**Compact turbomolecular vacuum pump for instruments**

**Who needs it, and why**
- Builders of mass spectrometers, electron microscopes and small coaters need clean high vacuum in chambers of about 5 L.
- They back it with small pumps that hold no better than 7 mbar.

**Performance**
- Nitrogen speed at least 220 L/s
- Base pressure 1e-7 mbar or lower
- 40 sccm of nitrogen continuously, against 7 mbar of backing pressure
- 90% speed within 150 s
- Gases: air and inert gases

**Size and place**
- Height up to 210 mm, mass up to 6.5 kg
- Within a 230 mm circle about the inlet axis, electronics and fittings included, hanging cables excluded
- Any attitude from upright to horizontal, at 5 to 40 °C; customers can add a fan or a water-cooled block

**Interfaces**
- Inlet DN100 ISO-K (ISO 1609)
- Backing flange KF25 (ISO 2861), movable to any of three sides
- G1/8 ports for venting and dry purge gas
- Base mounting: four M8 threads on a 124 mm circle, 90° apart
- 24 to 48 V DC, at most 250 W, and RS485, through one 15-pin D-type connector
- M8 three-pin outlet for a 24 V fan

**Use and safety**
- Vented by hand without tools, raising a 5 L chamber by no more than 20 mbar a second
- If the rotor jams at full speed, the pump stays on its base mounting

**Service**
- Any lubricant lasts 15,000 h, and any wearing part 30,000 h
- Both are changed without opening the pump's body

**Business**
- 1,500 a year
- Factory cost up to €1,500
- Processes and suppliers are open

The designer's answer:

**What the chamber and the weak backing pump ask**

1. **Blades above, drag stages below.** At 7 mbar a nitrogen molecule flies about 0.009 mm between collisions (0.065 mm·mbar / 7). Blades with gaps of about 1 mm or more no longer work there, so an all-blade pump would need a better backing pump than customers have. Seven blade rows therefore feed a drag section: four smooth discs, with three stators between them that carry spiral channels.

2. **Ø103 rotor at 60,000 rpm.** The tips run at π × 0.103 × 1,000 = 324 m/s, against nitrogen's mean thermal speed of 471 m/s. At 45,000 rpm they would reach only 243 m/s, and compression falls steeply with blade speed. The annulus between hub Ø48 and the tips is 65 cm². At 11.8 L/s per cm² it meets 770 L/s, so 220 L/s means passing 29%.

3. **Steep blades first, flat ones last.** The top row has 16 blades at 40°, for speed. Rows at 30° and 25° follow, then four rows of 32 blades at 20°, for compression. Blades are 0.8 thick. The pull at the longest root is density × ω² × (0.0515² − 0.024²) / 2 = 115 MPa, so rotor and discs are 7075-T6.

4. **Drag channels.** Each stator face has ten spirals 1.4 high, 0.5 from the disc. Gas goes inward over one face and outward over the next, then collects in the base.

**Holding the rotor without oil near the chamber**

5. **Magnets at the top, one ball bearing below.** A second ball bearing at the top would put lubricant on the high-vacuum side. Fully active magnetic bearings need sensors, coils and amplifiers on five axes, which the €1,500 aim can't carry. Four pairs of samarium-cobalt rings centre the top at about 78 N/mm (estimate). A hybrid 626 bearing in the backing vacuum fixes the height.

6. **Preload from an offset.** Repelling rings are unstable along the axis, at twice their radial stiffness. Setting the fixed rings 0.25 low gives 2 × 78 × 0.25 = 39 N of lift on the rotor, which loads the bearing. A nut on the post adjusts it.

7. **Soft lower support.** Three curved beams of 0.55 × 10 carry the bearing, with an FKM ring as damper. They keep the rigid-body resonances below the running speed of 1,000 Hz. Stops limit travel to 0.1.

8. **A dry backup bearing touches first.** The shaft's Ø5.7 tip has 0.15 of radial room in it, while magnets and blade tips have 0.5. A shoulder stops a rise after 0.3, before the discs use their 0.5.

9. **Oil by felt and cone.** Felt fingers wet a tapered nut on the shaft, and rotation drives the oil up the cone to the bearing. This is meant to work upright and horizontal; the flow lying down is still to be tested.

**Fitting power and ports into the body**

10. **Motor in the vacuum.** A frameless motor in the base needs no shaft seal. Its five leads leave through a hermetic feedthrough.

11. **Drive inside the base.** Its case is 27.5 deep. Hung below a complete base it would make the pump 217 high, over the limit; on the one flat without a port seat the 145 wide case would need a circle of about 245, also over the limit. So it fills a bay in the base, and one M8 mounting thread sits in a 16 wide leg that passes it.

12. **Three equal port seats.** The KF25 port and two plugs share M22 × 1.5 threads and can change places.

13. **A metered vent.** A 0.8 hole in the envelope, behind the vent's thread, passes about 0.5 mm² × 0.2 L/s per mm² × 0.7 = 0.07 L/s, or 14 mbar a second into 5 L. A restriction in the stem would come out with it after about 8 turns, and a 3 wide way behind it would then let in well over 100 mbar a second. The stem's own cross hole is 1.6, four times the area, so it hardly slows the air. The O-ring is squeezed 0.35, so at a 0.907 pitch it lets go after 0.4 turn.

**Getting stators round a finished rotor**

14. **Split stators in a clamped stack.** The rotor is balanced whole, so stators come as halves that slide in from the sides. Nesting rings set their height, and an O-ring on top loads the stack.

15. **Two ways to make blades.** The two inlet stators are milled with 40° blades, because the spokes of a stamping would block the thin gas there. The four lower rows are stamped from 0.8 sheet: 12,000 halves a year pay for a tool, and milling them would hurt the cost aim.

**Making the pieces**

- Envelope, base and spider: turned and milled from wrought 6061-T6, as porous castings can leak. The base's cooling slots are sawn, 3.5 wide.
- Rotor: turned, then five-axis milled. Discs, stack rings, magnet keeper, retainer, nuts, cap, port, plugs and vent stem: turned.
- Drag stators: milled in halves that butt on the centre line.
- Shaft: 420 stainless, turned, hardened, ground on its seats.
- Bearing support: 7075, turned, with wire-cut slots, since thin beams bear no milling force.
- Outlet stators: 5052-H32, a bendable alloy, with blades cut free on three sides.
- Drive housing: die cast A380, drafted 1.5°, with machined seats for gland and socket.
- Vent knob: glass-filled nylon moulded over its stem.
- Felts: die cut. Drive board: FR4.
- Bought: motor, magnets, bearings, seals, feedthrough, connectors, spring and screws.

**Order of assembly**

1. Shrink the motor stator into the base; fit feedthrough and leads.
2. Shrink discs, rotor, magnets and keeper together, add the motor magnet, and balance in two planes with M3 screws.
3. Stand the rotor in the base. Fit a graded shim, the bearing module, taper nut and retainer from below.
4. Slide in the drag stators, dowel them and add the vent ring. Then build up blade stators and spacers.
5. Shrink the spider, with its magnets and backup bearing, into the envelope. Lower it and fit four M6 screws from below.
6. Add the oil cartridge, ports and vent valve; set the preload.
7. Wire the drive on the bench, plug it to the feedthrough and screw it up. Leak test and run in.

**Check against the brief**

The model still lacks the backup bearing's way out, the drive board's circuit and whatever the burst test asks of the envelope's neck. All three must be settled before release.

| Target | Verdict |
|---|---|
| 220 L/s | to be tested; estimate 244 |
| 1e-7 mbar | to be tested; 6e-8 expected |
| 7 mbar at 40 sccm | to be tested; estimate 8.6 mbar at 45 sccm |
| 90% speed in 150 s | to be tested; estimate 116 s |
| Height 210, circle 230 | met: 189.5, and 200 over the cable gland |
| 6.5 kg | met: 5.7 kg |
| Attitude | to be tested; the rotor sags about 0.07 when horizontal, of 0.15 |
| 5 to 40 °C | to be tested; heavy gas loads need the fan or water block. Air and inert gases are to be tested too, as argon heats the rotor more than nitrogen does |
| Flanges, threads, connectors, three sides | flanges (Ø130 and Ø40), threads (G1/8, and four M8 on a 124 circle) and connectors (15-pin D-type, three-pin M8) met; three sides to be tested, as on the cable gland's side the KF clamp has only 28 from the port's axis to the gland, which must move if the clamp fouls it |
| 250 W | to be tested; planned for 200 W, 8.3 A at 24 V. Running on 24 to 48 V, RS485 and the fan's 24 V aren't shown: the board's circuit has still to be worked out |
| Vent | to be tested; estimate 14 mbar a second, even with the stem unscrewed right out, as the envelope's 0.8 hole still meters; opening by fingers also to be tested |
| Jammed rotor | to be tested. About 3.9 N·m·s stopped in an assumed 6 ms gives 650 N·m, or 2.6 kN on each M8 screw, and about 150 MPa in the base's leg (estimate) |
| 15,000 h and 30,000 h | to be tested; planned at 17,500 and 35,000 |
| Service with the body closed | met for oil and ball bearing, from below, where the Ø36 bearing support passes the M42 thread's 41 core; missed for the backup bearing, should shocks wear it out. It must come out upward through the inlet, held by a screwed plug in the spider's hub; the strength of the post bored for this has to be worked out |
| €1,500 | not costed, which must be done before release; served by stamped stators, passive magnets and a single high-speed ball bearing |

**Trade-offs, and hazards that stay open**

- Stress at the rotor's balance holes peaks locally near 385 MPa (estimate). That is the highest in the rotor and needs a start-stop test. A rotor burst on purpose at full speed must also stay inside the envelope; the 3.5 wall at its neck may have to grow, which adds mass.
- Speed and heat use up most of the shrink fits, so the seats are ground to the measured bores.
- The blade stators' halves leave a 0.3 seam, which leaks some gas back.
- A bearing change needs a key through the inlet to hold the shaft, so the pump comes off the chamber. An oil change doesn't, if the mounting leaves the cap in reach.
- A fuse on the board wouldn't protect the supply lead; the customer's supply must be fused or limited at 10 A. Customers have still to be asked for this.

design.py (build123d, millimetres) builds the pieces and their assembly, and ends with product, the parts list, where each made piece names the folder of its shop programs. Its other words: bodies: what moves as one, the first standing still; joins: how the copies of a body hold; joints: a tree, each at 0 in the pose drawn; flexible: thin and springy; stops: copies that meet at the end of a range; order: each copy with the way it comes from, and how far; show: about six seconds of the product at work; comes_out: pulls right out; yearly: how many are made in a year; spec: the ratings, loads, sizes and flows of such a product; harnesses: wires and cables with their ends, holds and runs, cut to length; tolerances: datums, sizes and fits that matter, by piece. Part 1 of 2:

FILE: design.py
"""Compound turbomolecular pump: DN100 ISO-K inlet, KF25 outlet, 60,000 rpm, drive in the base."""
from math import cos, radians, sin, tan

from build123d import *


# Turned outlines list (diameter, z) from the bottom up; a third value rounds (+) or chamfers (-) that corner.
# Threads are (diameter, pitch).
M3, M4, M5, M6, M8, G18 = (3, 0.5), (4, 0.7), (5, 0.8), (6, 1), (8, 1.25), (9.728, 0.907)
PORT_THREAD, CAP_THREAD, POST_THREAD = (22, 1.5), (42, 1), (18, 1)
GLAND_THREAD, SOCKET_THREAD = (16, 1.5), (8, 0.5)
PLAY, SPLIT = 0.1, 0.15  # on the diameters of the stack; half the gap between the halves of a blade stator
SEAL_DEPTH, SEAL_LAND = 1.15, 1  # seat of a 1.5 O-ring, and the plain shank that backs it against the air's push
EDGE_BREAK = 0.3  # on edges that a hand meets

# Body
HEIGHT, SEAM, BODY_D, FLATS, NECK_D = 189.5, 61, 159.5, 145, 119
SKIRT_TOP, SHOULDER_D, SHOULDER_Z, NECK_Z, NECK_TOP = 114, 141, 129.5, 131.5, 166
BOLT_R, BOLT_SEAT, BOLT_DEPTH, CORNERS = 74.5, 44, 15, (45, 135, 225, 315)
VEE_ANGLE, HEAD_SLOT, HEAD_SLOT_R = 96, 12, 75
MOUNT_R, MOUNT_DEPTH, MOUNTS, LEG_W = 62, 12, (0, 90, 180, 270), 16  # the first is in a leg of the base that passes the drive
SLOT_W, SLOT_PITCH, SLOT_FIRST, SAW_D = 3.5, 6.5, 10.5, 80
DRIVE_X, DRIVE_TOP, BOSS_D, BAY_R = 7, 37.5, 62, 10

# Inlet: DN100 ISO-K, ISO 1609. The screen that guards the blades is part of the centring ring
FLANGE_D, FLANGE_Z, RECESS_D, RECESS_Z, THROAT_D = 130, HEIGHT - 12, 102, HEIGHT - 4.5, 100
CLAW_IN, CLAW_OUT, CLAW_DEPTH, RIM_GROOVE, RIM_GROOVE_Z = 115, 125, 2, 3, HEIGHT - 6

# Ports: angle, shift along the flat, lean of the diagonal of the two M4 holes
PORTS = [(270, -15, 1), (180, 0, 1), (90, 15, -1)]
PORT_Z, PORT_D, PORT_SINK, PORT_SEAL_D, PORT_DEPTH, PORT_HOLES = 34, 28, 3, 26, 16, 15
STUB_L, PORT_BORE, PORT_REACH, DUCT_D, DUCT_R = 10.5, 17, 37, 15, 44  # all three ports open into the collector
KF_D, KF_RIM, KF_RECESS, KF_DEPTH, KF_BACK, KF_FACE = 40, 3, 26.2, 2.5, 15, 18  # KF25, ISO 2861
KEY_W, KEY_SPAN, KEY_DEPTH = 4, 24.5, 10
PIN_D, PIN_DEPTH, PLUG_PINS, PLUG_TURN = 3, 2.5, 14.5, 65
CAP_PINS = 28  # pin spanner holes
VENT_ANGLE, VENT_R, VENT_Z, VENT_WAY = -45, 79, 106.5, (0.8, 18)  # restrictor: 14 mbar a second into 5 litres, even with the stem out
PURGE_ANGLE, PURGE_R, PURGE_Z, PURGE_WAY = -34, 79.3, 46, (6.5, 60)
GAS_SEAL_D, GAS_DEPTH, GAS_D = 13.5, 10, 3  # G1/8, ISO 228
CROSS_D, CROSS_Z = 1.6, -2  # wide enough to leave the metering to the envelope
KNOB_D, KNOB_H, KNOB_Z, KNOB_FLUTES, STEM_D, STEM_H = 20, 8, 0.5, 24, 15, 6
EARTH_X, EARTH_Z, SHORT_TAP = 24, 48, 10

# Stack
STACK_D, STACK_TOP, BORE_D, BORE_TOP, SPACER_ID, NEST_D, NEST_H = 112, 168, 124, 110, 104, 109, 1.5
COLLECTOR_Z, SPIGOT_TOP, BODY_SEAL_Z, BODY_SEAL_ROOT, BODY_SEAL_W = 68, 73, 66, 119.4, 4
DRAG_PITCH, DRAG_STAGES, DRAG_GAP, DRAG_BORE, DISC_T, DISC_HUB = 8, 3, 0.5, 32, 2.5, 26
DRAG_D = BORE_D - PLAY  # the halves are pushed together, and the stack's load keeps them so
VANES, VANE_T, VANE_H, VANE_R, VANE_SHIFT, VANE_START, VANE_END, VANE_PHASE = 10, 3, 1.4, 33, 18, 20, 150, 15
DRAG_WEB = DRAG_PITCH - DISC_T - 2 * (DRAG_GAP + VANE_H)
OUTLET_Z, OUTLET_PITCH, OUTLET_ROWS, SHEET = 109, 8, 4, 0.8
INLET_Z, INLET_PITCH, INLET_H, INLET_BLADES, INLET_ANGLE = OUTLET_Z + OUTLET_ROWS * OUTLET_PITCH, 12, 5, 24, 40
STATOR_ID, INNER_RIM_D = 50, 54
TABS, TAB_IN, TAB_OUT, TAB_ANGLE, TAB_BEND, SPOKE, SLIT = 32, 32, 50, 18, 0.8, 1.6, 1.1
DRAG_TOP = SPIGOT_TOP + DRAG_STAGES * DRAG_PITCH
BLEED_D, BLEED_Z, STACK_SEAL_H = 2, 105.3, 1.9
DOWEL_D, DOWEL_POCKET, DOWEL_L, DOWEL_R, DOWEL_DEPTH = 3, 3.1, 30, 59, 3  # the h8 dowels slip into reamed holes, and stand proud of the stators to be drawn

# Rotor, turning clockwise seen from the inlet; 324 m/s at the tips
ROTOR_D, HUB_D, ROTOR_Z, ROTOR_TOP, WELL_Z, BLADE_T = 103, 48, DRAG_TOP + DRAG_PITCH / 2, 167, 145, 0.8
ROWS = [*[(OUTLET_Z - 4 + i * OUTLET_PITCH, 3, 72, 32, 20) for i in range(OUTLET_ROWS)],
        (INLET_Z - 4, 3, 60, 32, 25),
        (INLET_Z + INLET_H + 1, 5, 54, 24, 30),
        (ROTOR_TOP - 8, 8, HUB_D, 16, 40)]  # underside, height, root diameter, blades, angle
# The seats are ground to the measured bores. With the hubs at 130 C and the shaft from liquid nitrogen they join with 0.015 of play
ROTOR_BORE, ROTOR_SHRINK, DISC_BORE, DISC_SHRINK, WELL_D = 12, 0.035, 14, 0.045, 24
TIP_D, SHAFT_Z, SHAFT_TOP, HEX, HEX_DEPTH, COLLAR_D, ABUTMENT_D = 5.7, 18, 155, 3, 3.5, 19, 9
TRIM_TAP, TRIM_R, TRIM_Z = 5, 19.5, 64  # holes for balance screws in two planes; the upper ones are reached through the inlet

# Bearings, motor and oil cartridge
MAGNETS, MAGNET_H, INNER_MAGNET, OUTER_MAGNET, KEEPER_H = 4, 3, (16, 22), (23, 28), 2  # like poles face each other: 78 N/mm across
MAGNET_SEAT = OUTER_MAGNET[1] - 0.1  # still grips the brittle rings at full speed and 90 C
PRELOAD = 0.25
MAGNET_TOP = ROTOR_TOP - KEEPER_H
MAGNET_Z = MAGNET_TOP - MAGNETS * MAGNET_H
WAVE_H, CLIP_T, POST_GROOVE, SUPPORT_GROOVE, SNAP_T, SNAP_GROOVE = 3, 1, 15.2, 20, 0.8, 13.4
WAVE_Z = MAGNET_Z - PRELOAD - WAVE_H
BEARING, BEARING_Z, BACKUP, BACKUP_Z, POST_Z = (6, 19, 6), 29, (6, 13, 5), 149, 146.5
SHIM_T = 0.3  # chosen on assembly, to centre the discs between the vanes
TOUCH_D, TOUCH_Z = 7.5, BACKUP_Z - 0.3  # this shoulder meets the backup bearing before the discs rise into the vanes
SUPPORT_D, SUPPORT_Z, SEAT_Z, SUPPORT_TOP, LEDGE_D, RETAINER_H = 36, 26, 29.5, 36, 32, 6  # all aluminium, so the clamp holds when warm
BEAM_R, BEAM_T, BEAM_SLOT, BEAM_SWEEP = 14.5, 0.55, 0.9, 110  # 215 N/mm across; 12 K/W from the bearing to the base
SNUB_D, SNUB_H, TRAVEL = 22, 4, 0.1  # base and retainer stop the sprung ring after this travel, every way
DAMPER_ROOT, DAMPER_Z = 19.5, SUPPORT_TOP + SNUB_H / 2  # an FKM ring between the sprung ring and the base damps the rotor
MOTOR_D, MOTOR_Z, MOTOR_H, COIL_H, MOTOR_BORE, MOTOR_FLOOR, DRAIN_D = 44, 48, 12, 6, 10, 40, 2.5
MOTOR_SEAT, COIL_D = MOTOR_D - 0.06, MOTOR_D - 5
CAP_D, CAP_SEAT, CAP_LAND, CAP_SEAL_Z, CAP_BORE = 50, 3.5, 44, 6.5, 34
CAP_TOP = SUPPORT_Z - RETAINER_H - 0.2  # the rim keeps the retainer from backing out
FELT_D, FELT_ID, FELT_Z, FELT_T, WICK_T = 34.5, 18, 5.5, 4, 3  # squeezed 0.5 in the cap's bore, and 0.5 against the retainer
NUT_Z, NUT_FLATS, NUT_FLAT_H, NUT_PILOT, WICK_R = 13, 7, 3, 3.5, 4

# Feedthrough: the stator's leads are soldered to it from above, and the drive plugs on from below
FEED_X, FEED_Z, FEED_D, FEED_SEAL_D, LEAD_W, LEAD_DEPTH = 42, 53, 12, 16, 8, 6.5
FEED_L, FEED_W, FEED_T, FEED_SPIGOT, FEED_TAP, FEED_SCREWS = 32, 19, 3, 5, 6.5, [(0, -12), (0, 12)]
FEED_PINS = [(0.5, -3), (3, 0), (0.5, 3), (-2.5, -1.5), (-2.5, 1.5)]  # three phases, then the winding's thermistor
FEED_PIN_D, FEED_CUP_D, FEED_PIN_TOP, FEED_PIN_IN, MOTOR_PLUG_L, MOTOR_PLUG_GRIP = 1.3, 1.8, 6, 6, 16, 2
LEAD_Z, LEAD_CLIP_X, LEAD_TAP = COLLECTOR_Z - LEAD_DEPTH, 26, 8
P_BORE, P_T, P_W, P_REACH = 4.5, 0.5, 6, 7  # a P-clip keeps the leads from the lowest drag disc
LEAD_AXIS = LEAD_Z + P_T + P_BORE / 2

# Spider
SPIDER_D, SPIDER_Z, SPIDER_RIM_TOP, SPIDER_TOP, SPIDER_FLAT_D, SPIDER_TURN = 106, 175, 181, 186.5, 62, 232
ARM_W, SPIDER_HUB, ARM_FILLET, KEY_HOLE, SPIDER_SHRINK = 5, 20, 6, 5.2, 0.1
ADJUSTER_D, ADJUSTER_H, ADJUSTER_NOSE, NOTCHES, NOTCH_D = 32, 7.5, 4.5, 6, 5

# Drive
CASE_Z, CASE_WALL, CASE_GAP, DRAFT = 10, 2.5, 0.5, 1.5
RIB, RIB_W, RIB_PITCH, RIB_ANGLE, PAD_X, PAD_W = 2.5, 3, 7, 5.2, 18, 15
FINS = [(13 + 8 * i, 67 - 5 * i) for i in range(3)]  # x, outer end
CASE_SCREWS, CASE_SEAT, CASE_BOSS = [(15, -50), (15, 50), (62, -16.5)], DRIVE_TOP - 4, 12.5
BOARD_SCREWS, BOARD_Z, BOARD_T, BOARD_X, BOARD_TAP = [(30, -57), (30, 57), (57, 17.5)], 22, 1.6, 24, 7.5
GLAND_X, GLAND_Z, GLAND_PAD, GLAND_SEAT = 20.5, 26, 20, 20
GLAND_IN, GLAND_GRIP, GLAND_OUT, CABLE_D = 5, 21, 24, 8  # the gland's nut clamps the lead's jacket
SOCKET_Y, SOCKET_Z, SOCKET_SEAT, SOCKET_IN, SEAT_DEPTH = 21, 28, 12, 6, 0.7  # gland and socket tighten on spot faces
LAMP_D, LAMP_Z, PIPE_R, LAMPS = 2.9, 24, 73.7, [45 + RIB_ANGLE * (i - 2.5) for i in range(5)]
RIBS = [*[(0, FLATS / 2, SOCKET_Y + side * RIB_PITCH / 2, RIB_W) for side in (-1, 1)], (0, FLATS / 2, -SOCKET_Y, PAD_W),
        *[(45 * side + RIB_ANGLE * i, BODY_D / 2, 0, RIB_W) for side in (-1, 1) for i in range(-3, 4)],
        (90, FLATS / 2, -PAD_X, PAD_W), (90, FLATS / 2, -PAD_X - 11.5, RIB_W),
        (-90, FLATS / 2, GLAND_X, GLAND_PAD)]  # ribs and pads from below: angle, reach, shift, width
MOTOR_PADS, SENSOR_PADS = [(27 + 10.3 * i, -40.5) for i in range(3)], [(58.5, -35 - 4 * i) for i in range(2)]
SUPPLY_PADS, SIGNAL_PLUG, SOCKET_PLUG = [(28.5 + 3 * i, 50) for i in range(6)], (28, 34), (57, 27)
MOTOR_HOLE, SUPPLY_HOLE = 1.75, 1.15  # one wire to a plated hole
TIE_AT, TIE_ANGLE, TIE_HOLE, TIE_H = (51.4, -14.6), 25, 3, 4  # aims the motor lead between capacitor and screw boss
PLUG_AT, PLUG_ANGLE, HOOD_T = (130, 215), 35, 15

ENVELOPE_OUT = [(BODY_D, SEAM, -0.6), (BODY_D, SKIRT_TOP), (SHOULDER_D, SHOULDER_Z, 2), (NECK_D, NECK_Z, 2.5),
                (NECK_D, NECK_TOP), (CLAW_IN, FLANGE_Z - 3), (CLAW_IN, FLANGE_Z), (FLANGE_D, FLANGE_Z, -EDGE_BREAK), (FLANGE_D, HEIGHT, -0.5)]
ENVELOPE_IN = [(BORE_D + 1.6, SEAM), (BORE_D, SEAM + 2), (BORE_D, BORE_TOP), (STACK_D, BORE_TOP, -1), (STACK_D, STACK_TOP),
               (SPIDER_D, STACK_TOP, -0.3), (SPIDER_D, SPIDER_RIM_TOP), (THROAT_D, SPIDER_RIM_TOP), (THROAT_D, RECESS_Z, -EDGE_BREAK),
               (RECESS_D, RECESS_Z), (RECESS_D, HEIGHT, -0.3)]
CLAW_GROOVE = [(CLAW_IN, FLANGE_Z), (CLAW_OUT + 2 * EDGE_BREAK, FLANGE_Z), (CLAW_OUT, FLANGE_Z + EDGE_BREAK),
               (CLAW_OUT, FLANGE_Z + CLAW_DEPTH, 1.5), (CLAW_IN, FLANGE_Z + CLAW_DEPTH, 1.5)]
BASE_OUT = [(BODY_D, 0, -0.5), (BODY_D, SEAM, -0.6), (BORE_D - PLAY, SEAM), (BORE_D - PLAY, SPIGOT_TOP, -0.5)]
BASE_IN = [(CAP_D + 0.5, 0), (CAP_D + 0.5, CAP_SEAT), (CAP_LAND, CAP_SEAT, -0.6), (CAP_LAND, 10), (CAP_THREAD[0], 10),
           (CAP_THREAD[0], SEAT_Z), (SUPPORT_D, SEAT_Z), (SUPPORT_D, SUPPORT_TOP), (LEDGE_D, SUPPORT_TOP),
           (LEDGE_D - 1, SUPPORT_TOP + TRAVEL), (SNUB_D, SUPPORT_TOP + TRAVEL, -0.5), (SNUB_D, MOTOR_FLOOR), (MOTOR_D - 2, MOTOR_FLOOR), (MOTOR_D - 2, MOTOR_Z),
           (MOTOR_SEAT, MOTOR_Z), (MOTOR_SEAT, COLLECTOR_Z, -0.5), (STACK_D, COLLECTOR_Z), (STACK_D, SPIGOT_TOP)]
SPIDER_OUT = [(INNER_MAGNET[0] - 0.04, POST_Z, -0.3), (INNER_MAGNET[0] - 0.04, MAGNET_TOP + 0.5), (POST_THREAD[0], MAGNET_TOP + 0.5, -0.6),
              (POST_THREAD[0], SPIDER_Z), (SPIDER_D + SPIDER_SHRINK, SPIDER_Z), (SPIDER_D + SPIDER_SHRINK, SPIDER_RIM_TOP, -0.5),
              (THROAT_D - 1, SPIDER_RIM_TOP), (SPIDER_FLAT_D, SPIDER_TOP)]
SPIDER_IN = [(BACKUP[1] - 0.01, POST_Z), (BACKUP[1] - 0.01, BACKUP_Z + BACKUP[2]), (11, BACKUP_Z + BACKUP[2]), (11, SHAFT_TOP + 2),
             (KEY_HOLE, SHAFT_TOP + 2), (KEY_HOLE, SPIDER_TOP)]
ROTOR_IN = [(ROTOR_BORE, ROTOR_Z, -0.5), (ROTOR_BORE, WELL_Z), (WELL_D, WELL_Z), (WELL_D, MAGNET_Z),
            (MAGNET_SEAT, MAGNET_Z), (MAGNET_SEAT, ROTOR_TOP, -0.3)]
KEEPER_OUT = [(OUTER_MAGNET[1], 0, -0.3), (OUTER_MAGNET[1], KEEPER_H)]
SHAFT_SEATS = [(BEARING[0] - 0.005, BEARING_Z - NUT_PILOT + 0.5, BEARING_Z + BEARING[2] + SHIM_T), (MOTOR_BORE + 0.02, MOTOR_Z - 1, MOTOR_Z + MOTOR_H + 1),
               (DISC_BORE + DISC_SHRINK, SPIGOT_TOP - DRAG_PITCH / 2, ROTOR_Z - 0.5), (ROTOR_BORE + ROTOR_SHRINK, ROTOR_Z - 0.5, WELL_Z),
               (TIP_D, TOUCH_Z, SHAFT_TOP)]  # ground: diameter, from, to; the bearing slides on, and the nut clamps it
SHAFT_STEPS = sorted([*SHAFT_SEATS, (M5[0], SHAFT_Z, SHAFT_SEATS[0][1]), (ABUTMENT_D, SHAFT_SEATS[0][2], SHAFT_SEATS[1][1]),
                      (COLLAR_D, SHAFT_SEATS[1][2], SHAFT_SEATS[2][1]), (TOUCH_D, WELL_Z, TOUCH_Z)], key=lambda step: step[1])
DISC_OUT = [(DISC_HUB, -DRAG_PITCH / 2), (DISC_HUB, -DISC_T / 2, 2), (ROTOR_D, -DISC_T / 2),
            (ROTOR_D, DISC_T / 2), (DISC_HUB, DISC_T / 2, 2), (DISC_HUB, DRAG_PITCH / 2)]
DISC_IN = [(DISC_BORE, -DRAG_PITCH / 2, -0.5), (DISC_BORE, DRAG_PITCH / 2, -0.5)]
VENT_RING_OUT = [(BORE_D - PLAY, DRAG_TOP), (BORE_D - PLAY, DRAG_TOP + 6.5, -0.3), (STACK_D - PLAY, DRAG_TOP + 6.5),
                 (STACK_D - PLAY, OUTLET_Z - NEST_H), (NEST_D - PLAY, OUTLET_Z - NEST_H), (NEST_D - PLAY, OUTLET_Z)]
VENT_RING_IN = [(STACK_D, DRAG_TOP), (STACK_D, DRAG_TOP + 4), (SPACER_ID, DRAG_TOP + 4), (SPACER_ID, OUTLET_Z)]
ADJUSTER_OUT = [(INNER_MAGNET[1], 0), (INNER_MAGNET[1], ADJUSTER_NOSE), (ADJUSTER_D, ADJUSTER_NOSE), (ADJUSTER_D, ADJUSTER_H)]
SUPPORT_OUT = [(SUPPORT_D - 0.04, SUPPORT_Z, -0.3), (SUPPORT_D - 0.04, SUPPORT_TOP, -0.4),
               (SNUB_D - 2 * TRAVEL, SUPPORT_TOP), (SNUB_D - 2 * TRAVEL, SUPPORT_TOP + SNUB_H, -0.4)]
SUPPORT_IN = [(BEARING[1] - 0.01, SUPPORT_Z, -0.3), (BEARING[1] - 0.01, BEARING_Z + BEARING[2]), (16.5, BEARING_Z + BEARING[2]), (16.5, SUPPORT_TOP + SNUB_H)]
RETAINER_OUT = [(CAP_THREAD[0], 0, -1), (CAP_THREAD[0], RETAINER_H, -1)]
RETAINER_IN = [(SNUB_D, 0), (SNUB_D, RETAINER_H - TRAVEL), (LEDGE_D, RETAINER_H - TRAVEL), (LEDGE_D, RETAINER_H)]
NUT_OUT = [(8, NUT_Z, -0.3), (8, NUT_Z + NUT_FLAT_H), (10, BEARING_Z - 1), (10, BEARING_Z)]
CAP_OUT = [(CAP_D, 0.5, -0.4), (CAP_D, CAP_SEAT), (CAP_LAND - PLAY, CAP_SEAT), (CAP_LAND - PLAY, 9, -0.3), (CAP_THREAD[0], 9), (CAP_THREAD[0], CAP_TOP, -1)]
CAP_IN = [(0, 0.5), (0, FELT_Z), (CAP_BORE, FELT_Z), (CAP_BORE, CAP_TOP, -0.5)]
PORT_STUB = [(PORT_THREAD[0], -STUB_L, -1), (PORT_THREAD[0], 0), (PORT_D - 0.4, 0)]
PLUG_OUT = [*PORT_STUB, (PORT_D - 0.4, PORT_SINK, -0.5)]
BACKING_OUT = [*PORT_STUB, (PORT_D - 0.4, KF_FACE - KF_RIM - (KF_D - PORT_D + 0.4) / 2 * tan(radians(KF_BACK))),
               (KF_D, KF_FACE - KF_RIM), (KF_D, KF_FACE, -0.2)]
BACKING_IN = [(PORT_BORE, -STUB_L), (PORT_BORE, 2), (21, 6), (21, KF_FACE - KF_DEPTH), (KF_RECESS, KF_FACE - KF_DEPTH), (KF_RECESS, KF_FACE)]
STEM_OUT = [(G18[0], -8, -0.7), (G18[0], 0), (STEM_D, 0), (STEM_D, STEM_H)]

# Turned grooves: root diameter, diameter that they are cut into, lower z, width
BODY_GROOVE = (BODY_SEAL_ROOT, BORE_D, BODY_SEAL_Z - BODY_SEAL_W / 2, BODY_SEAL_W)
BASE_RELIEF = (CAP_THREAD[0] + 0.4, CAP_THREAD[0] - 2, SEAT_Z - 2, 2)
POST_RELIEF = (POST_THREAD[0] - 1.4, POST_THREAD[0], SPIDER_Z - 2.5, 2)
POST_CLIP = (POST_GROOVE, INNER_MAGNET[0], WAVE_Z - CLIP_T, CLIP_T + 0.1)
BACKUP_CLIP = (SNAP_GROOVE, BACKUP[1] - 0.1, BACKUP_Z - SNAP_T - 0.05, SNAP_T + 0.1)
SUPPORT_CLIP = (SUPPORT_GROOVE, BEARING[1] - 0.1, BEARING_Z - CLIP_T - 0.05, CLIP_T + 0.1)
PULLER_GROOVE = (SUPPORT_D - 1.6, SUPPORT_D, SUPPORT_Z + 1.2, 1.5)  # draws the bearing module out from below
DAMPER_GROOVE = (DAMPER_ROOT, SNUB_D, DAMPER_Z - 1, 2)
CAP_GROOVE = (CAP_LAND - 2 * SEAL_DEPTH, CAP_LAND, CAP_SEAL_Z - 1, 2)
CAP_RELIEF = (CAP_THREAD[0] - 1.5, CAP_THREAD[0], 9, 2)
PORT_RELIEF = (PORT_THREAD[0] - 2.2, PORT_THREAD[0], -SEAL_LAND - 3, 3)
STEM_RELIEF = (8.2, G18[0], -SEAL_LAND - 2, 2)
STEM_KEY = (STEM_D - 2, STEM_D, 2, 1.5)

UP, DOWN = (Align.CENTER, Align.CENTER, Align.MIN), (Align.CENTER, Align.CENTER, Align.MAX)
RIGHT, BEHIND = (Align.MIN, Align.CENTER), (Align.CENTER, Align.MIN, Align.CENTER)


def radial(angle, r, z, shift=0):
    """A place on the side of the pump: z points outward, y up."""
    return Rot(0, 0, angle) * Pos(r, shift, z) * Plane.YZ.location


def under(x, y, z):
    return Pos(x, y, z) * Rot(180, 0, 0)


def polar(r, angle):
    return r * cos(radians(angle)), r * sin(radians(angle))


PORT_PLACES = [radial(angle, FLATS / 2, PORT_Z, shift) for angle, shift, _ in PORTS]
DUCTS = [radial(angle, DUCT_R, COLLECTOR_Z, shift).position for angle, shift, _ in PORTS]
VENT, PURGE = radial(VENT_ANGLE, VENT_R, VENT_Z), radial(PURGE_ANGLE, PURGE_R, PURGE_Z)
EARTH, GLAND = radial(270, FLATS / 2, EARTH_Z, EARTH_X), radial(90, FLATS / 2 - SEAT_DEPTH, GLAND_Z, -GLAND_X)
SOCKET, FEED = radial(0, FLATS / 2 - SEAT_DEPTH, SOCKET_Z, SOCKET_Y), Pos(FEED_X, 0, FEED_Z)
LEAD_SCREW, TIE = Pos(LEAD_CLIP_X, P_REACH, LEAD_Z), Pos(*TIE_AT, BOARD_Z + BOARD_T) * Rot(0, 0, TIE_ANGLE)
ENTRIES = [(GLAND, GLAND_THREAD, GLAND_SEAT), (SOCKET, SOCKET_THREAD, SOCKET_SEAT)]
UPPER_TRIMS = [Pos(*polar(TRIM_R, angle), ROTOR_TOP) for angle in range(0, 360, 45)]
LOWER_TRIMS = [radial(angle, COLLAR_D / 2, TRIM_Z) for angle in range(0, 360, 60)]
DOWEL_POCKETS = [under(*polar(DOWEL_R, angle - VENT_ANGLE), DRAG_TOP) for angle in CORNERS[::2]]

# Cooling slots: place across, height, and where they run out along the underside
SLOTS_X = [(side * (SLOT_FIRST + i * SLOT_PITCH), high, -115, -30) for side, high in ((-1, 18), (1, 13.5)) for i in range(5)]
SLOTS_Y = [(-SLOT_FIRST - i * SLOT_PITCH, 12, *ends) for i in range(1, 5) for ends in ([(-105, -26), (26, 105)] if i < 3 else [(-105, 105)])]


def turned(outside, inside=None, mode=Mode.ADD):
    """Revolves an outline; without an inside it is solid."""
    if inside is None:
        inside = [(0, outside[0][1]), (0, outside[-1][1])]
    outline = outside + inside[::-1]
    with BuildSketch() as half:
        Polygon(*[(d / 2, z) for d, z, *_ in outline], align=None)
        for d, z, size in (point for point in outline if len(point) == 3):
            corner = half.vertices().sort_by_distance((d / 2, z, 0))[0]
            fillet(corner, size) if size > 0 else chamfer(corner, -size)
    revolve(Plane.XZ * half.sketch, Axis.Z, mode=mode)


def ring(d1, d2, z, height, mode=Mode.ADD):
    small, large = sorted((d1, d2))
    turned([(large, z), (large, z + height)], [(small, z), (small, z + height)], mode)


def groove(sizes):
    ring(*sizes, mode=Mode.SUBTRACT)


def bore(d, depth):
    Cylinder(d / 2, depth, align=DOWN, mode=Mode.SUBTRACT)


def core_size(thread):
    return round(thread[0] - thread[1], 1)


def tapped(thread, depth):
    bore(thread[0], depth)
    bore(core_size(thread), depth + 3 * thread[1])


def gas_port(d, reach):
    bore(GAS_SEAL_D, SEAL_DEPTH)
    tapped(G18, GAS_DEPTH)
    bore(d, reach)


def hex_socket(z, size, depth):
    with BuildSketch(Plane.XY.offset(z)) as key:
        RegularPolygon(size / 2, 6, major_radius=False)
    extrude(key.sketch, -depth, mode=Mode.SUBTRACT)


def halve(gap=SPLIT):
    with Locations((0, gap)):
        Box(BODY_D, BODY_D, BODY_D, align=BEHIND, mode=Mode.INTERSECT)


def saw_path(high, start, end):
    """Ends of the saw's centre line for a cooling slot: (along, z)."""
    z = high - SAW_D / 2
    run_out = ((SAW_D / 2) ** 2 - z ** 2) ** 0.5
    return (start + run_out, z), (end - run_out, z)


def blade(height, root_d, tip_d, angle):
    """A flat radial blade, standing on z = 0; with a positive angle its upper edge leads."""
    with BuildPart() as part:
        ring(root_d, tip_d, 0, height)
        with BuildSketch(Plane.YZ):
            with Locations((0, height / 2)):
                Rectangle(height / sin(radians(angle)), BLADE_T, rotation=-angle)
        extrude(amount=tip_d, mode=Mode.INTERSECT)
    return part.part


def make_envelope():
    with BuildPart() as part:
        turned(ENVELOPE_OUT, ENVELOPE_IN)
        turned(CLAW_GROOVE, [], Mode.SUBTRACT)
        with Locations((0, 0, RIM_GROOVE_Z)):
            Torus(FLANGE_D / 2, RIM_GROOVE / 2, mode=Mode.SUBTRACT)
        chamfer([edge for edge in part.edges(Select.NEW) if edge.is_closed], EDGE_BREAK)
        Box(FLATS, FLATS, HEIGHT, align=UP, mode=Mode.INTERSECT)
        with Locations(VENT):
            Box(40, HEIGHT, 5, align=UP, mode=Mode.SUBTRACT)
            gas_port(*VENT_WAY)
        with Locations(*[under(*polar(BOLT_R, angle), SEAM) for angle in CORNERS]):
            tapped(M6, BOLT_DEPTH)
    return part.part


def drive_bay(gap=0):
    """The room under the base that the drive takes, round the bearing boss and the leg."""
    with BuildSketch() as bay:
        with Locations((DRIVE_X + gap, 0)):
            Rectangle(BODY_D, BODY_D + 30, align=RIGHT)
        Circle(BOSS_D / 2 + gap, mode=Mode.SUBTRACT)
        fillet([v for v in bay.vertices().group_by(Axis.X)[0] if abs(v.Y) < BOSS_D], BAY_R)
        with Locations((MOUNT_R, 0)):
            SlotCenterPoint((LEG_W, 0), (0, 0), LEG_W + 2 * gap, mode=Mode.SUBTRACT)
    return bay.sketch


def corner_vee():
    """A corner recess lies half a screw seat outside this triangle."""
    x, y = polar(2 * HEAD_SLOT, VEE_ANGLE / 2)
    return [(HEAD_SLOT_R + x, y), (HEAD_SLOT_R, 0), (HEAD_SLOT_R + x, -y)]


def lead_channel():
    """The channel for the stator's leads and their clip lies half a cutter outside this rectangle."""
    return [(MOTOR_D / 2 - LEAD_W, 0), (FEED_X, 0), (FEED_X, P_REACH), (MOTOR_D / 2 - LEAD_W, P_REACH)]


def make_base():
    with BuildPart() as part:
        turned(BASE_OUT, BASE_IN)
        groove(BODY_GROOVE)
        groove(BASE_RELIEF)
        Box(FLATS, FLATS, HEIGHT, align=UP, mode=Mode.INTERSECT)
        extrude(drive_bay(), DRIVE_TOP, mode=Mode.SUBTRACT)
        with BuildSketch():
            with Locations(*[Rot(0, 0, angle) for angle in CORNERS[1:3]]):
                Polygon(*corner_vee(), align=None)
            offset(amount=HEAD_SLOT / 2)
        extrude(amount=DRIVE_TOP, mode=Mode.SUBTRACT)
        with BuildSketch():
            with PolarLocations(HEAD_SLOT_R + HEAD_SLOT / 2, len(CORNERS), CORNERS[0]):
                SlotCenterToCenter(HEAD_SLOT, HEAD_SLOT)
        extrude(amount=BOLT_SEAT, mode=Mode.SUBTRACT)
        with Locations(*[(*polar(BOLT_R, angle), SEAM) for angle in CORNERS]):
            bore(6.6, SEAM - BOLT_SEAT)
        for plane, way, slots in ((Plane.XZ, -1, SLOTS_X), (Plane.YZ, 1, SLOTS_Y)):
            for across, *sizes in slots:
                start, end = saw_path(*sizes)
                with BuildSketch(plane.offset(way * across)):
                    SlotCenterPoint(((start[0] + end[0]) / 2, end[1]), end, SAW_D)
        extrude(amount=SLOT_W / 2, both=True, mode=Mode.SUBTRACT)
        with Locations(*[under(*polar(MOUNT_R, angle), 0) for angle in MOUNTS]):
            tapped(M8, MOUNT_DEPTH)
        with Locations(*[under(x, y, DRIVE_TOP) for x, y in CASE_SCREWS]):
            tapped(M4, SHORT_TAP)
        with Locations(*PORT_PLACES):
            bore(PORT_D, PORT_SINK)
            bore(PORT_SEAL_D, PORT_SINK + SEAL_DEPTH)
            tapped(PORT_THREAD, PORT_DEPTH)
            bore(PORT_BORE, PORT_REACH)
        with Locations(*[(*polar(DOWEL_R, angle), SPIGOT_TOP) for angle in CORNERS[::2]]):
            bore(DOWEL_D, DOWEL_DEPTH)
            bore(DOWEL_D - 0.2, DOWEL_DEPTH + 1)
        with Locations(*[(0, side * BEAM_R, MOTOR_FLOOR) for side in (-1, 1)]):  # oil drains
            bore(DRAIN_D, MOTOR_FLOOR - SUPPORT_TOP)
        with Locations(*DUCTS):
            bore(DUCT_D, COLLECTOR_Z - PORT_Z)
        with Locations(*[place * Pos(side, side * port[2]) for place, port in zip(PORT_PLACES, PORTS) for side in (-PORT_HOLES, PORT_HOLES)]):
            tapped(M4, SHORT_TAP)
        with Locations(EARTH):
            tapped(M5, SHORT_TAP)
        with Locations(PURGE):
            Box(40, HEIGHT, 5, align=UP, mode=Mode.SUBTRACT)
            gas_port(*PURGE_WAY)
        with BuildSketch(FEED):  # feedthrough pocket and lead channel
            SlotOverall(FEED_L + 1, FEED_W + 1, rotation=90)
        extrude(amount=COLLECTOR_Z - FEED_Z, mode=Mode.SUBTRACT)
        with Locations(FEED):
            bore(FEED_SEAL_D, SEAL_DEPTH)
            bore(FEED_D, FEED_Z - DRIVE_TOP)
            with Locations(*FEED_SCREWS):
                tapped(M3, FEED_TAP)
        with BuildSketch(Plane.XY.offset(COLLECTOR_Z)):
            Polygon(*lead_channel(), align=None)
            offset(amount=LEAD_W / 2)
        extrude(amount=-LEAD_DEPTH, mode=Mode.SUBTRACT)
        with Locations(LEAD_SCREW):
            tapped(M3, LEAD_TAP)
    return part.part


def spider_windows():
    with BuildSketch() as windows:
        Circle(THROAT_D / 2)
        Circle(SPIDER_HUB / 2, mode=Mode.SUBTRACT)
        with PolarLocations(0, 3):
            Rectangle(THROAT_D, ARM_W, align=RIGHT, mode=Mode.SUBTRACT)
        fillet(windows.vertices(), ARM_FILLET)
    return windows.sketch


def make_spider():
    with BuildPart() as part:
        turned(SPIDER_OUT, SPIDER_IN)
        groove(POST_RELIEF)
        groove(POST_CLIP)
        groove(BACKUP_CLIP)
        extrude(spider_windows(), HEIGHT, mode=Mode.SUBTRACT)
    return part.part


def make_rotor():
    with BuildPart() as part:
        turned([(HUB_D, ROTOR_Z), (HUB_D, ROTOR_TOP)], ROTOR_IN)
        for z, height, root_d, count, angle in ROWS:
            ring(HUB_D - 2, root_d, z, height)
            one = blade(height, root_d - 1, ROTOR_D, angle)
            with Locations((0, 0, z)), PolarLocations(0, count):
                add(one)
        with Locations(*UPPER_TRIMS):
            tapped(M3, TRIM_TAP)
    return part.part


def make_magnet_keeper():
    with BuildPart() as part:
        turned(KEEPER_OUT)
        Hole(WELL_D / 2)
    return part.part


def shaft_outline(stock=0):
    """The shaft's steps, with grinding stock on the seats."""
    outline = [(d + stock * ((d, *ends) in SHAFT_SEATS), z) for d, *ends in SHAFT_STEPS for z in ends]
    return [(*outline[0], -0.6), *outline[1:]]


SHAFT_RELIEF = (3.8, M5[0], SHAFT_SEATS[0][1] - 2, 2)


def make_shaft():
    with BuildPart() as part:
        turned(shaft_outline())
        groove(SHAFT_RELIEF)
        with Locations(*LOWER_TRIMS):
            tapped(M3, TRIM_TAP)
        with Locations((0, 0, SHAFT_TOP)):
            bore(HEX, HEX_DEPTH + 1.5)
        hex_socket(SHAFT_TOP, HEX + 0.05, HEX_DEPTH)
    return part.part


def make_drag_disc():
    with BuildPart() as part:
        turned(DISC_OUT, DISC_IN)
    return part.part


def vane_line(start=VANE_START, end=VANE_END):
    return Edge.make_circle(VANE_R, Plane((VANE_SHIFT, 0, 0)), start, end).rotate(Axis.Z, VANE_PHASE).mirror(Plane.XZ)


def make_drag_stator():
    """Half a stator, which butts against the other: the upper spirals pump inward, the lower ones outward."""
    with BuildPart() as part:
        ring(STACK_D, DRAG_D, -DRAG_PITCH / 2, DRAG_PITCH)
        ring(DRAG_BORE, STACK_D, -DRAG_WEB / 2, DRAG_WEB)
        with BuildSketch(Plane.XY, Plane(under(0, 0, 0))):
            with PolarLocations(0, VANES):
                SlotArc(vane_line(), VANE_T)
        extrude(amount=DRAG_WEB / 2 + VANE_H)
        with Locations(*[polar(DOWEL_R, angle) for angle in CORNERS[:2]]):
            Hole(DOWEL_D / 2)
        halve(gap=0)
    return part.part


def make_inlet_stator():
    one = blade(INLET_H, INNER_RIM_D - 1, SPACER_ID + 1, -INLET_ANGLE)
    with BuildPart() as part:
        ring(SPACER_ID, NEST_D - PLAY, 0, INLET_H)
        ring(STATOR_ID, INNER_RIM_D, 0, INLET_H)
        with PolarLocations(0, INLET_BLADES // 2, 180 / INLET_BLADES, 180):
            add(one)
        halve()
    return part.part


def tab_window():
    """The opening beside a spoke of the outlet stator; its blade is rooted along y = SPOKE / 2."""
    step = radians(360 / TABS)
    near, far = TAB_IN - SLIT, TAB_OUT + SLIT
    return [(near, SPOKE / 2), (far, SPOKE / 2), *[(x, x * tan(step) - SPOKE / 2 / cos(step)) for x in (far, near)]]


def tab_width(x):
    return x * tan(radians(360 / TABS)) - SPOKE - SLIT


def make_outlet_stator():
    hinge = Axis((0, SPOKE / 2, SHEET + TAB_BEND), (1, 0, 0))
    with BuildPart() as flat:
        with BuildSketch(Pos(0, SPOKE / 2)):
            Polygon((TAB_IN, 0), (TAB_OUT, 0), (TAB_OUT, tab_width(TAB_OUT)), (TAB_IN, tab_width(TAB_IN)), align=None)
        extrude(amount=SHEET)
    with BuildPart() as tab:
        revolve(flat.faces().sort_by(Axis.Y)[0], hinge, TAB_ANGLE)
        add(flat.part.rotate(hinge, TAB_ANGLE))
    with BuildPart() as part:
        ring(STATOR_ID, NEST_D - PLAY, 0, SHEET)
        with BuildSketch():
            with PolarLocations(0, TABS // 2 - 1, 180 / TABS, 180 - 360 / TABS):
                Polygon(*tab_window(), align=None)
        extrude(amount=SHEET, mode=Mode.SUBTRACT)
        with PolarLocations(0, TABS // 2 - 1, 180 / TABS, 180 - 360 / TABS):
            add(tab.part)
        halve()
    return part.part


def spacer_outline(rim, pitch, spigot_d=NEST_D - PLAY):
    """A spacer bears on a stator's rim, and its skirt nests over the ring below."""
    skirt, shoulder = 0.3 - NEST_H, pitch - NEST_H
    return ([(STACK_D - PLAY, skirt), (STACK_D - PLAY, shoulder), (spigot_d, shoulder), (spigot_d, pitch)],
            [(NEST_D, skirt), (NEST_D, rim), (SPACER_ID, rim), (SPACER_ID, pitch)])


OUTLET_SPACER, INLET_SPACER = spacer_outline(SHEET, OUTLET_PITCH), spacer_outline(INLET_H, INLET_PITCH)
TOP_SPACER = spacer_outline(INLET_H, STACK_TOP - STACK_SEAL_H + NEST_H - INLET_Z - INLET_PITCH, SPIDER_D - 0.2)  # carries the O-ring that loads the stack


def make_spacer(outline):
    with BuildPart() as part:
        turned(*outline)
    return part.part


def make_vent_ring():
    with BuildPart() as part:
        turned(VENT_RING_OUT, VENT_RING_IN)
        with Locations(*[radial(angle, STACK_D / 2, BLEED_Z) for angle in (0, 180)]):
            bore(BLEED_D, 6)
        with Locations(*DOWEL_POCKETS):
            bore(DOWEL_POCKET, DOWEL_DEPTH + 0.3)
    return part.part


def make_adjuster_nut():
    with BuildPart() as part:
        turned(ADJUSTER_OUT)
        Hole(POST_THREAD[0] / 2)
        with PolarLocations(ADJUSTER_D / 2, NOTCHES):
            Hole(NOTCH_D / 2)
    return part.part


def flexure_slot():
    """One of three slots that leave three curved beams between the support's rings."""
    shift = (BEAM_T + BEAM_SLOT) / 2
    with BuildSketch() as slot:
        SlotArc(Edge.make_circle(BEAM_R + shift, start_angle=-BEAM_SWEEP, end_angle=0), BEAM_SLOT)
        SlotArc(Edge.make_circle(BEAM_R - shift, start_angle=0, end_angle=BEAM_SWEEP), BEAM_SLOT)
        with Locations((BEAM_R, 0)):
            Circle(shift + BEAM_SLOT / 2 + 0.1)
    return slot.sketch


def make_bearing_support():
    slot = flexure_slot()
    with BuildPart() as part:
        turned(SUPPORT_OUT, SUPPORT_IN)
        for sizes in (SUPPORT_CLIP, PULLER_GROOVE, DAMPER_GROOVE):
            groove(sizes)
        with BuildSketch():
            with PolarLocations(0, 3):
                add(slot)
        extrude(amount=SUPPORT_TOP, mode=Mode.SUBTRACT)
    return part.part


def make_retainer_ring():
    with BuildPart() as part:
        turned(RETAINER_OUT, RETAINER_IN)
        with PolarLocations(CAP_PINS / 2, 2):  # take the cap's tubular two-pin key, and drain the oil
            Hole(PIN_D / 2)
    return part.part


def make_taper_nut():
    """Oil climbs its cone from the wick to the bearing. The ground seat centres it, and a 7 mm socket turns it."""
    with BuildPart() as part:
        turned(NUT_OUT)
        Hole(M5[0] / 2, BEARING_Z)
        with Locations((0, 0, BEARING_Z)):
            bore(BEARING[0], NUT_PILOT)
        with BuildSketch(Plane.XY.offset(NUT_Z)):
            Circle(NUT_FLATS)
            RegularPolygon(NUT_FLATS / 2, 6, major_radius=False, mode=Mode.SUBTRACT)
        extrude(amount=NUT_FLAT_H, mode=Mode.SUBTRACT)
    return part.part


def make_oil_cap():
    with BuildPart() as part:
        turned(CAP_OUT, CAP_IN)
        groove(CAP_GROOVE)
        groove(CAP_RELIEF)
        with Locations(under(0, 0, CAP_OUT[0][1])), PolarLocations(CAP_PINS / 2, 2):
            bore(PIN_D, PIN_DEPTH)
    return part.part


def make_ring(bore_d, outside_d, height):
    with BuildPart() as part:
        ring(bore_d, outside_d, 0, height)
    return part.part


def make_felt_ring():
    return make_ring(FELT_ID, FELT_D, FELT_T)


def make_wick():
    with BuildPart() as part:
        with BuildSketch() as felt:
            Circle(FELT_D / 2)
            Circle(FELT_ID / 2, mode=Mode.SUBTRACT)
            with PolarLocations(WICK_R, 2):  # fingers that press on the taper nut
                Rectangle(8, 4, align=RIGHT)
            fillet([v for v in felt.vertices() if abs(v.Y) > 1], 0.8)
        extrude(amount=WICK_T)
    return part.part


def make_backing_port():
    with BuildPart() as part:
        turned(BACKING_OUT, BACKING_IN)
        groove(PORT_RELIEF)
        with BuildSketch(Plane.XY.offset(KF_FACE)):
            for angle in (0, 90):
                SlotOverall(KEY_SPAN, KEY_W, rotation=angle)
        extrude(amount=-KEY_DEPTH, mode=Mode.SUBTRACT)
    return part.part


def make_blanking_plug():
    with BuildPart() as part:
        turned(PLUG_OUT)
        groove(PORT_RELIEF)
        with Locations((0, 0, PORT_SINK)), PolarLocations(PLUG_PINS / 2, 2):
            bore(PIN_D, PIN_DEPTH)
    return part.part


def make_vent_stem():
    with BuildPart() as part:
        turned(STEM_OUT)
        groove(STEM_RELIEF)
        groove(STEM_KEY)
        bore(GAS_D, GAS_DEPTH)
        with Locations(radial(0, STEM_D / 2, CROSS_Z)):
            bore(CROSS_D, STEM_D / 2)
    return part.part


def knob_outside():
    with BuildPart() as part:
        with BuildSketch(Plane.XY.offset(KNOB_Z)):
            Circle(KNOB_D / 2)
        extrude(amount=KNOB_H, taper=1)
        fillet(part.edges().sort_by(Axis.Z)[-1], 1)
        with Locations((0, 0, KNOB_Z)), PolarLocations(KNOB_D / 2 + 0.2, KNOB_FLUTES, 180 / KNOB_FLUTES):
            Cone(0.7, 0.85, KNOB_H, align=UP, mode=Mode.SUBTRACT)
    return part.part


def make_vent_knob():
    with BuildPart() as part:
        add(knob_outside())
        add(make_vent_stem(), mode=Mode.SUBTRACT)
    return part.part


def drive_outline(outer, inner):
    """The drive's plan, set in from the pump's outside and from the base's walls."""
    with BuildSketch() as plan:
        add(drive_bay(CASE_GAP + inner))
        Circle(BODY_D / 2 - outer, mode=Mode.INTERSECT)
        Rectangle(FLATS - 2 * outer, FLATS - 2 * outer, mode=Mode.INTERSECT)
        fillet(sharp_corners(plan.wire()), 2)
    return plan.sketch


def sharp_corners(wire):
    edges = wire.order_edges()
    return [wire.vertices().sort_by_distance(a @ 1)[0] for a, b in zip(edges, [*edges[1:], edges[0]]) if (a % 1).get_angle(b % 0) > 5]


def post(d, z_small, z_large, mode=Mode.ADD):
    """A drafted boss or cored hole, d at its small end."""
    radii = [d / 2, d / 2 + abs(z_large - z_small) * tan(radians(DRAFT))]
    with Locations((0, 0, (z_small + z_large) / 2)):
        Cone(*radii[::1 if z_small < z_large else -1], abs(z_large - z_small), mode=mode)


def drive_casting():
    top, floor, depth = Plane(under(0, 0, DRIVE_TOP)), CASE_Z + CASE_WALL, DRIVE_TOP - CASE_Z
    with BuildPart() as room:
        with BuildSketch(top) as plan:
            add(drive_outline(RIB + CASE_WALL, CASE_WALL))
            with Locations(*[(x, -y) for x, y in CASE_SCREWS[:2]]):
                SlotCenterPoint((-CASE_BOSS / 2, 0), (0, 0), CASE_BOSS, mode=Mode.SUBTRACT)
            with Locations((CASE_SCREWS[2][0], -CASE_SCREWS[2][1])):
                SlotCenterPoint((CASE_BOSS / 2, 0), (0, 0), CASE_BOSS, mode=Mode.SUBTRACT)
            fillet(sharp_corners(plan.wire()), 2)
        extrude(amount=depth - CASE_WALL, taper=DRAFT)
        fillet(room.faces().sort_by(Axis.Z)[0].edges(), 0.8)
    with BuildPart() as part:
        extrude(top * drive_outline(0, 0), CASE_WALL, taper=DRAFT)
        with BuildSketch(top) as ribbed:
            add(drive_outline(RIB, 0))
            for angle, r, shift, width in RIBS:
                with Locations(Rot(0, 0, angle) * Pos(r - RIB - 0.1, shift)):
                    Rectangle(2 * RIB, width)
            fillet(sharp_corners(ribbed.wire()), 0.8)
        extrude(amount=depth, taper=DRAFT)
        with BuildSketch(Plane(under(0, 0, CASE_Z))):
            for x, end in FINS:
                with Locations((x, end - 4), (x, 4 - end)):
                    SlotOverall(8, RIB, rotation=90)
        extrude(amount=CASE_Z - 1, taper=DRAFT)
        add(room.part, mode=Mode.SUBTRACT)
        with Locations(*CASE_SCREWS):
            post(8, CASE_SEAT, CASE_Z, Mode.SUBTRACT)
        with Locations(*BOARD_SCREWS):
            post(6, BOARD_Z, floor)
    return part.part


def make_drive_housing():
    with BuildPart() as part:
        add(drive_casting())
        with Locations(*[(x, y, DRIVE_TOP) for x, y in CASE_SCREWS]):
            bore(4.5, DRIVE_TOP - CASE_SEAT)
        with Locations(*[(x, y, BOARD_Z) for x, y in BOARD_SCREWS]):
            tapped(M3, BOARD_TAP)
        for place, size, seat in ENTRIES:
            with Locations(place):
                Cylinder(seat / 2, SEAT_DEPTH, align=UP, mode=Mode.SUBTRACT)
                bore(size[0], 7)
        with Locations(*[radial(angle, BODY_D / 2, LAMP_Z) for angle in LAMPS]):
            bore(LAMP_D, 7)
    return part.part

def make_drive_board():
    with BuildPart() as part:
        with BuildSketch() as plan:
            add(drive_outline(RIB + CASE_WALL + 1.5, CASE_WALL + 1.5))
            with Locations((BOARD_X, 0)):
                Rectangle(BODY_D, BODY_D, align=RIGHT, mode=Mode.INTERSECT)
            with Locations(CASE_SCREWS[2]):
                SlotCenterPoint((CASE_BOSS / 2, 0), (0, 0), CASE_BOSS + 3, mode=Mode.SUBTRACT)
            fillet(sharp_corners(plan.wire()), 1)
            with Locations(*BOARD_SCREWS):
                Circle(1.6, mode=Mode.SUBTRACT)
            for places, d in ((MOTOR_PADS, MOTOR_HOLE), (SUPPLY_PADS, SUPPLY_HOLE), ([TIE_AT], TIE_HOLE)):
                with Locations(*places):
                    Circle(d / 2, mode=Mode.SUBTRACT)
        extrude(amount=BOARD_T)
    return part.part


def make_motor_stator():
    with BuildPart() as part:
        turned([(MOTOR_D, 0, -0.5), (MOTOR_D, MOTOR_H)], [(17.5, 0), (17.5, MOTOR_H)])
        ring(20, COIL_D, -COIL_H, MOTOR_H + 2 * COIL_H)
    return part.part


def make_o_ring(inside, cord):
    with BuildPart() as part:
        Torus((inside + cord) / 2, cord / 2)
    return part.part


def make_circlip(bore_d, outside_d, gap, thickness=CLIP_T):
    with BuildPart() as part:
        ring(bore_d, outside_d, 0, thickness)
        Box(gap, outside_d, outside_d, align=BEHIND, mode=Mode.SUBTRACT)
    return part.part


def make_screw(d, length, head_d, head_h, key, dome=0):
    with BuildPart() as part:
        turned([(d, -length, -0.1 * d), (d, 0), (head_d, 0), (head_d, head_h, dome or -0.08 * d)])
        hex_socket(head_h, key, 0.55 * head_h)
    return part.part


def make_purge_plug():
    with BuildPart() as part:
        add(make_screw(G18[0], 8, 14.5, 3, 5))
        groove(STEM_RELIEF)
    return part.part


def make_fitting(d, length, flats, nose_d, nose, hole=0):
    """A threaded fitting with a hexagon and a round nose."""
    with BuildPart() as part:
        Cylinder(d / 2, length, align=DOWN)
        with BuildSketch():
            RegularPolygon(flats / 2, 6, major_radius=False)
        extrude(amount=3.5)
        Cylinder(nose_d / 2, nose, align=UP)
        if hole:
            Hole(hole / 2)
    return part.part


def make_set_screw(d, length, key):
    with BuildPart() as part:
        turned([(d, -length, -0.1 * d), (d, 0)])
        hex_socket(0, key, key)
    return part.part


def make_feedthrough():
    with BuildPart() as part:
        with BuildSketch():
            SlotOverall(FEED_L, FEED_W, rotation=90)
            with Locations(*FEED_SCREWS):
                Circle(1.7, mode=Mode.SUBTRACT)
        extrude(amount=FEED_T)
        Cylinder((FEED_D - PLAY) / 2, FEED_SPIGOT, align=DOWN)
        with Locations(*[(x, y, FEED_PIN_TOP) for x, y in FEED_PINS]):
            Cylinder(FEED_PIN_D / 2, FEED_PIN_TOP + FEED_SPIGOT + FEED_PIN_IN, align=DOWN)
            Cylinder(FEED_CUP_D / 2, FEED_PIN_TOP - FEED_T, align=DOWN)  # solder cups
    return part.part


def make_motor_plug():
    with BuildPart() as part:
        turned([(FEED_D - 0.5, -MOTOR_PLUG_L), (FEED_D - 0.5, 0, -0.5)])
        turned([(FEED_D + 1, -MOTOR_PLUG_L, 0.5), (FEED_D + 1, MOTOR_PLUG_GRIP - MOTOR_PLUG_L, 0.5)])  # collar to pull it by
        with Locations(*FEED_PINS):
            bore(FEED_PIN_D - 0.02, FEED_PIN_IN + 1)
    return part.part


def make_lead_clip():
    """A P-clip, closed; the origin is under its screw."""
    with BuildPart() as part:
        with BuildSketch(Plane.YZ):
            with Locations((-P_REACH, P_T)):
                Rectangle(P_REACH + P_W / 2, 2 * P_T, align=RIGHT)
            with Locations((-P_REACH, P_BORE / 2 + P_T)):
                Circle(P_BORE / 2 + P_T)
                Circle(P_BORE / 2, mode=Mode.SUBTRACT)
        extrude(amount=P_W / 2, both=True)
        Hole(1.6)
    return part.part


def make_tie_mount():
    """A bridge for a 2.5 mm tie, on a slit barb that snaps through the board."""
    with BuildPart() as part:
        Box(4, 5, TIE_H, align=UP)
        with Locations((0, 0, TIE_H / 2)):
            Box(4, 3, 1.6, mode=Mode.SUBTRACT)
        turned([(TIE_HOLE - 1, -BOARD_T - 3), (TIE_HOLE + 0.8, -BOARD_T - 0.2), (TIE_HOLE - PLAY, -BOARD_T - 0.2), (TIE_HOLE - PLAY, 0)])
        Box(1, 5, BOARD_T + 3, align=DOWN, mode=Mode.SUBTRACT)
    return part.part


def make_supply_plug():
    """DA-15 plug, IEC 60807-3, in a hood with two 4-40 jackscrews; the cable enters at the origin."""
    with BuildPart() as part:
        with BuildSketch():
            Polygon((0, -7), (16, -12), (22, -12), (22, -20), (36, -20), (36, 20), (22, 20), (22, 12), (16, 12), (0, 7), align=None)
        extrude(amount=HOOD_T / 2, both=True)
        fillet(part.edges(), 1.5)
        with BuildSketch(Plane.YZ.offset(36)) as shell:
            Trapezoid(27, 9.2, 80, rotation=180)
            fillet(shell.vertices(), 2.5)
            offset(amount=-0.4, mode=Mode.SUBTRACT)
            for y, count in ((1.42, 8), (-1.42, 7)):
                with Locations((0, y)), GridLocations(2.74, 0, count, 1):
                    Circle(0.5)
        extrude(amount=6)
        with Locations(Plane.YZ.offset(22)), GridLocations(33.3, 0, 2, 1):
            Cylinder(3, 14, align=DOWN)
            Cylinder(1.4, 18, align=UP)
    return part.part


def copies(name, count):
    return [f"{name}-{i + 1}" for i in range(count)]


def put(names, way=(0, 0, 1), travel=40):
    return {"put": [names] if isinstance(names, str) else names, "from": way, "travel": travel}


def outward(place):
    return tuple(place.z_axis.direction)


def along(place, distance):
    return tuple((place * Pos(0, 0, distance)).position)


def halves(name, row):
    """Two halves slide in from opposite sides; each row's split lies across the one below."""
    return [put(f"{name}-{2 * row + side + 1}", (*polar(1, 90 + 90 * row + 180 * side), 0), 70) for side in (0, 1)]


def stack(z, pitch, rows):
    return [Pos(0, 0, z + row * pitch) * Rot(0, 0, 90 * row + 180 * side) for row in range(rows) for side in (0, 1)]


def on_board(reference, **more):
    return {"board": "Drive board-1", "ref": reference, **more}


PORT_SEATS = [place * Pos(0, 0, -PORT_SINK) for place in PORT_PLACES]
IN_SEAT = Pos(0, 0, -SEAL_DEPTH / 2)
BOARD_TOP = BOARD_Z + BOARD_T
ABOVE, BELOW = (0, 0, 1), (0, 0, -1)

if __name__ == "__main__":
    drag_disc, drag_stator, outlet_stator, inlet_stator = make_drag_disc(), make_drag_stator(), make_outlet_stator(), make_inlet_stator()
    assembly = Compound(children=[
        Location() * make_base(),  # Base-1
        Location() * make_envelope(),  # Envelope-1
        Rot(0, 0, SPIDER_TURN) * make_spider(),  # Spider-1
        Location() * make_rotor(),  # Rotor-1
        Location() * make_shaft(),  # Shaft-1
        *[Pos(0, 0, SPIGOT_TOP + i * DRAG_PITCH) * drag_disc for i in range(DRAG_STAGES + 1)],  # Drag disc
        *[place * drag_stator for place in stack(SPIGOT_TOP + DRAG_PITCH / 2, DRAG_PITCH, DRAG_STAGES)],  # Drag stator
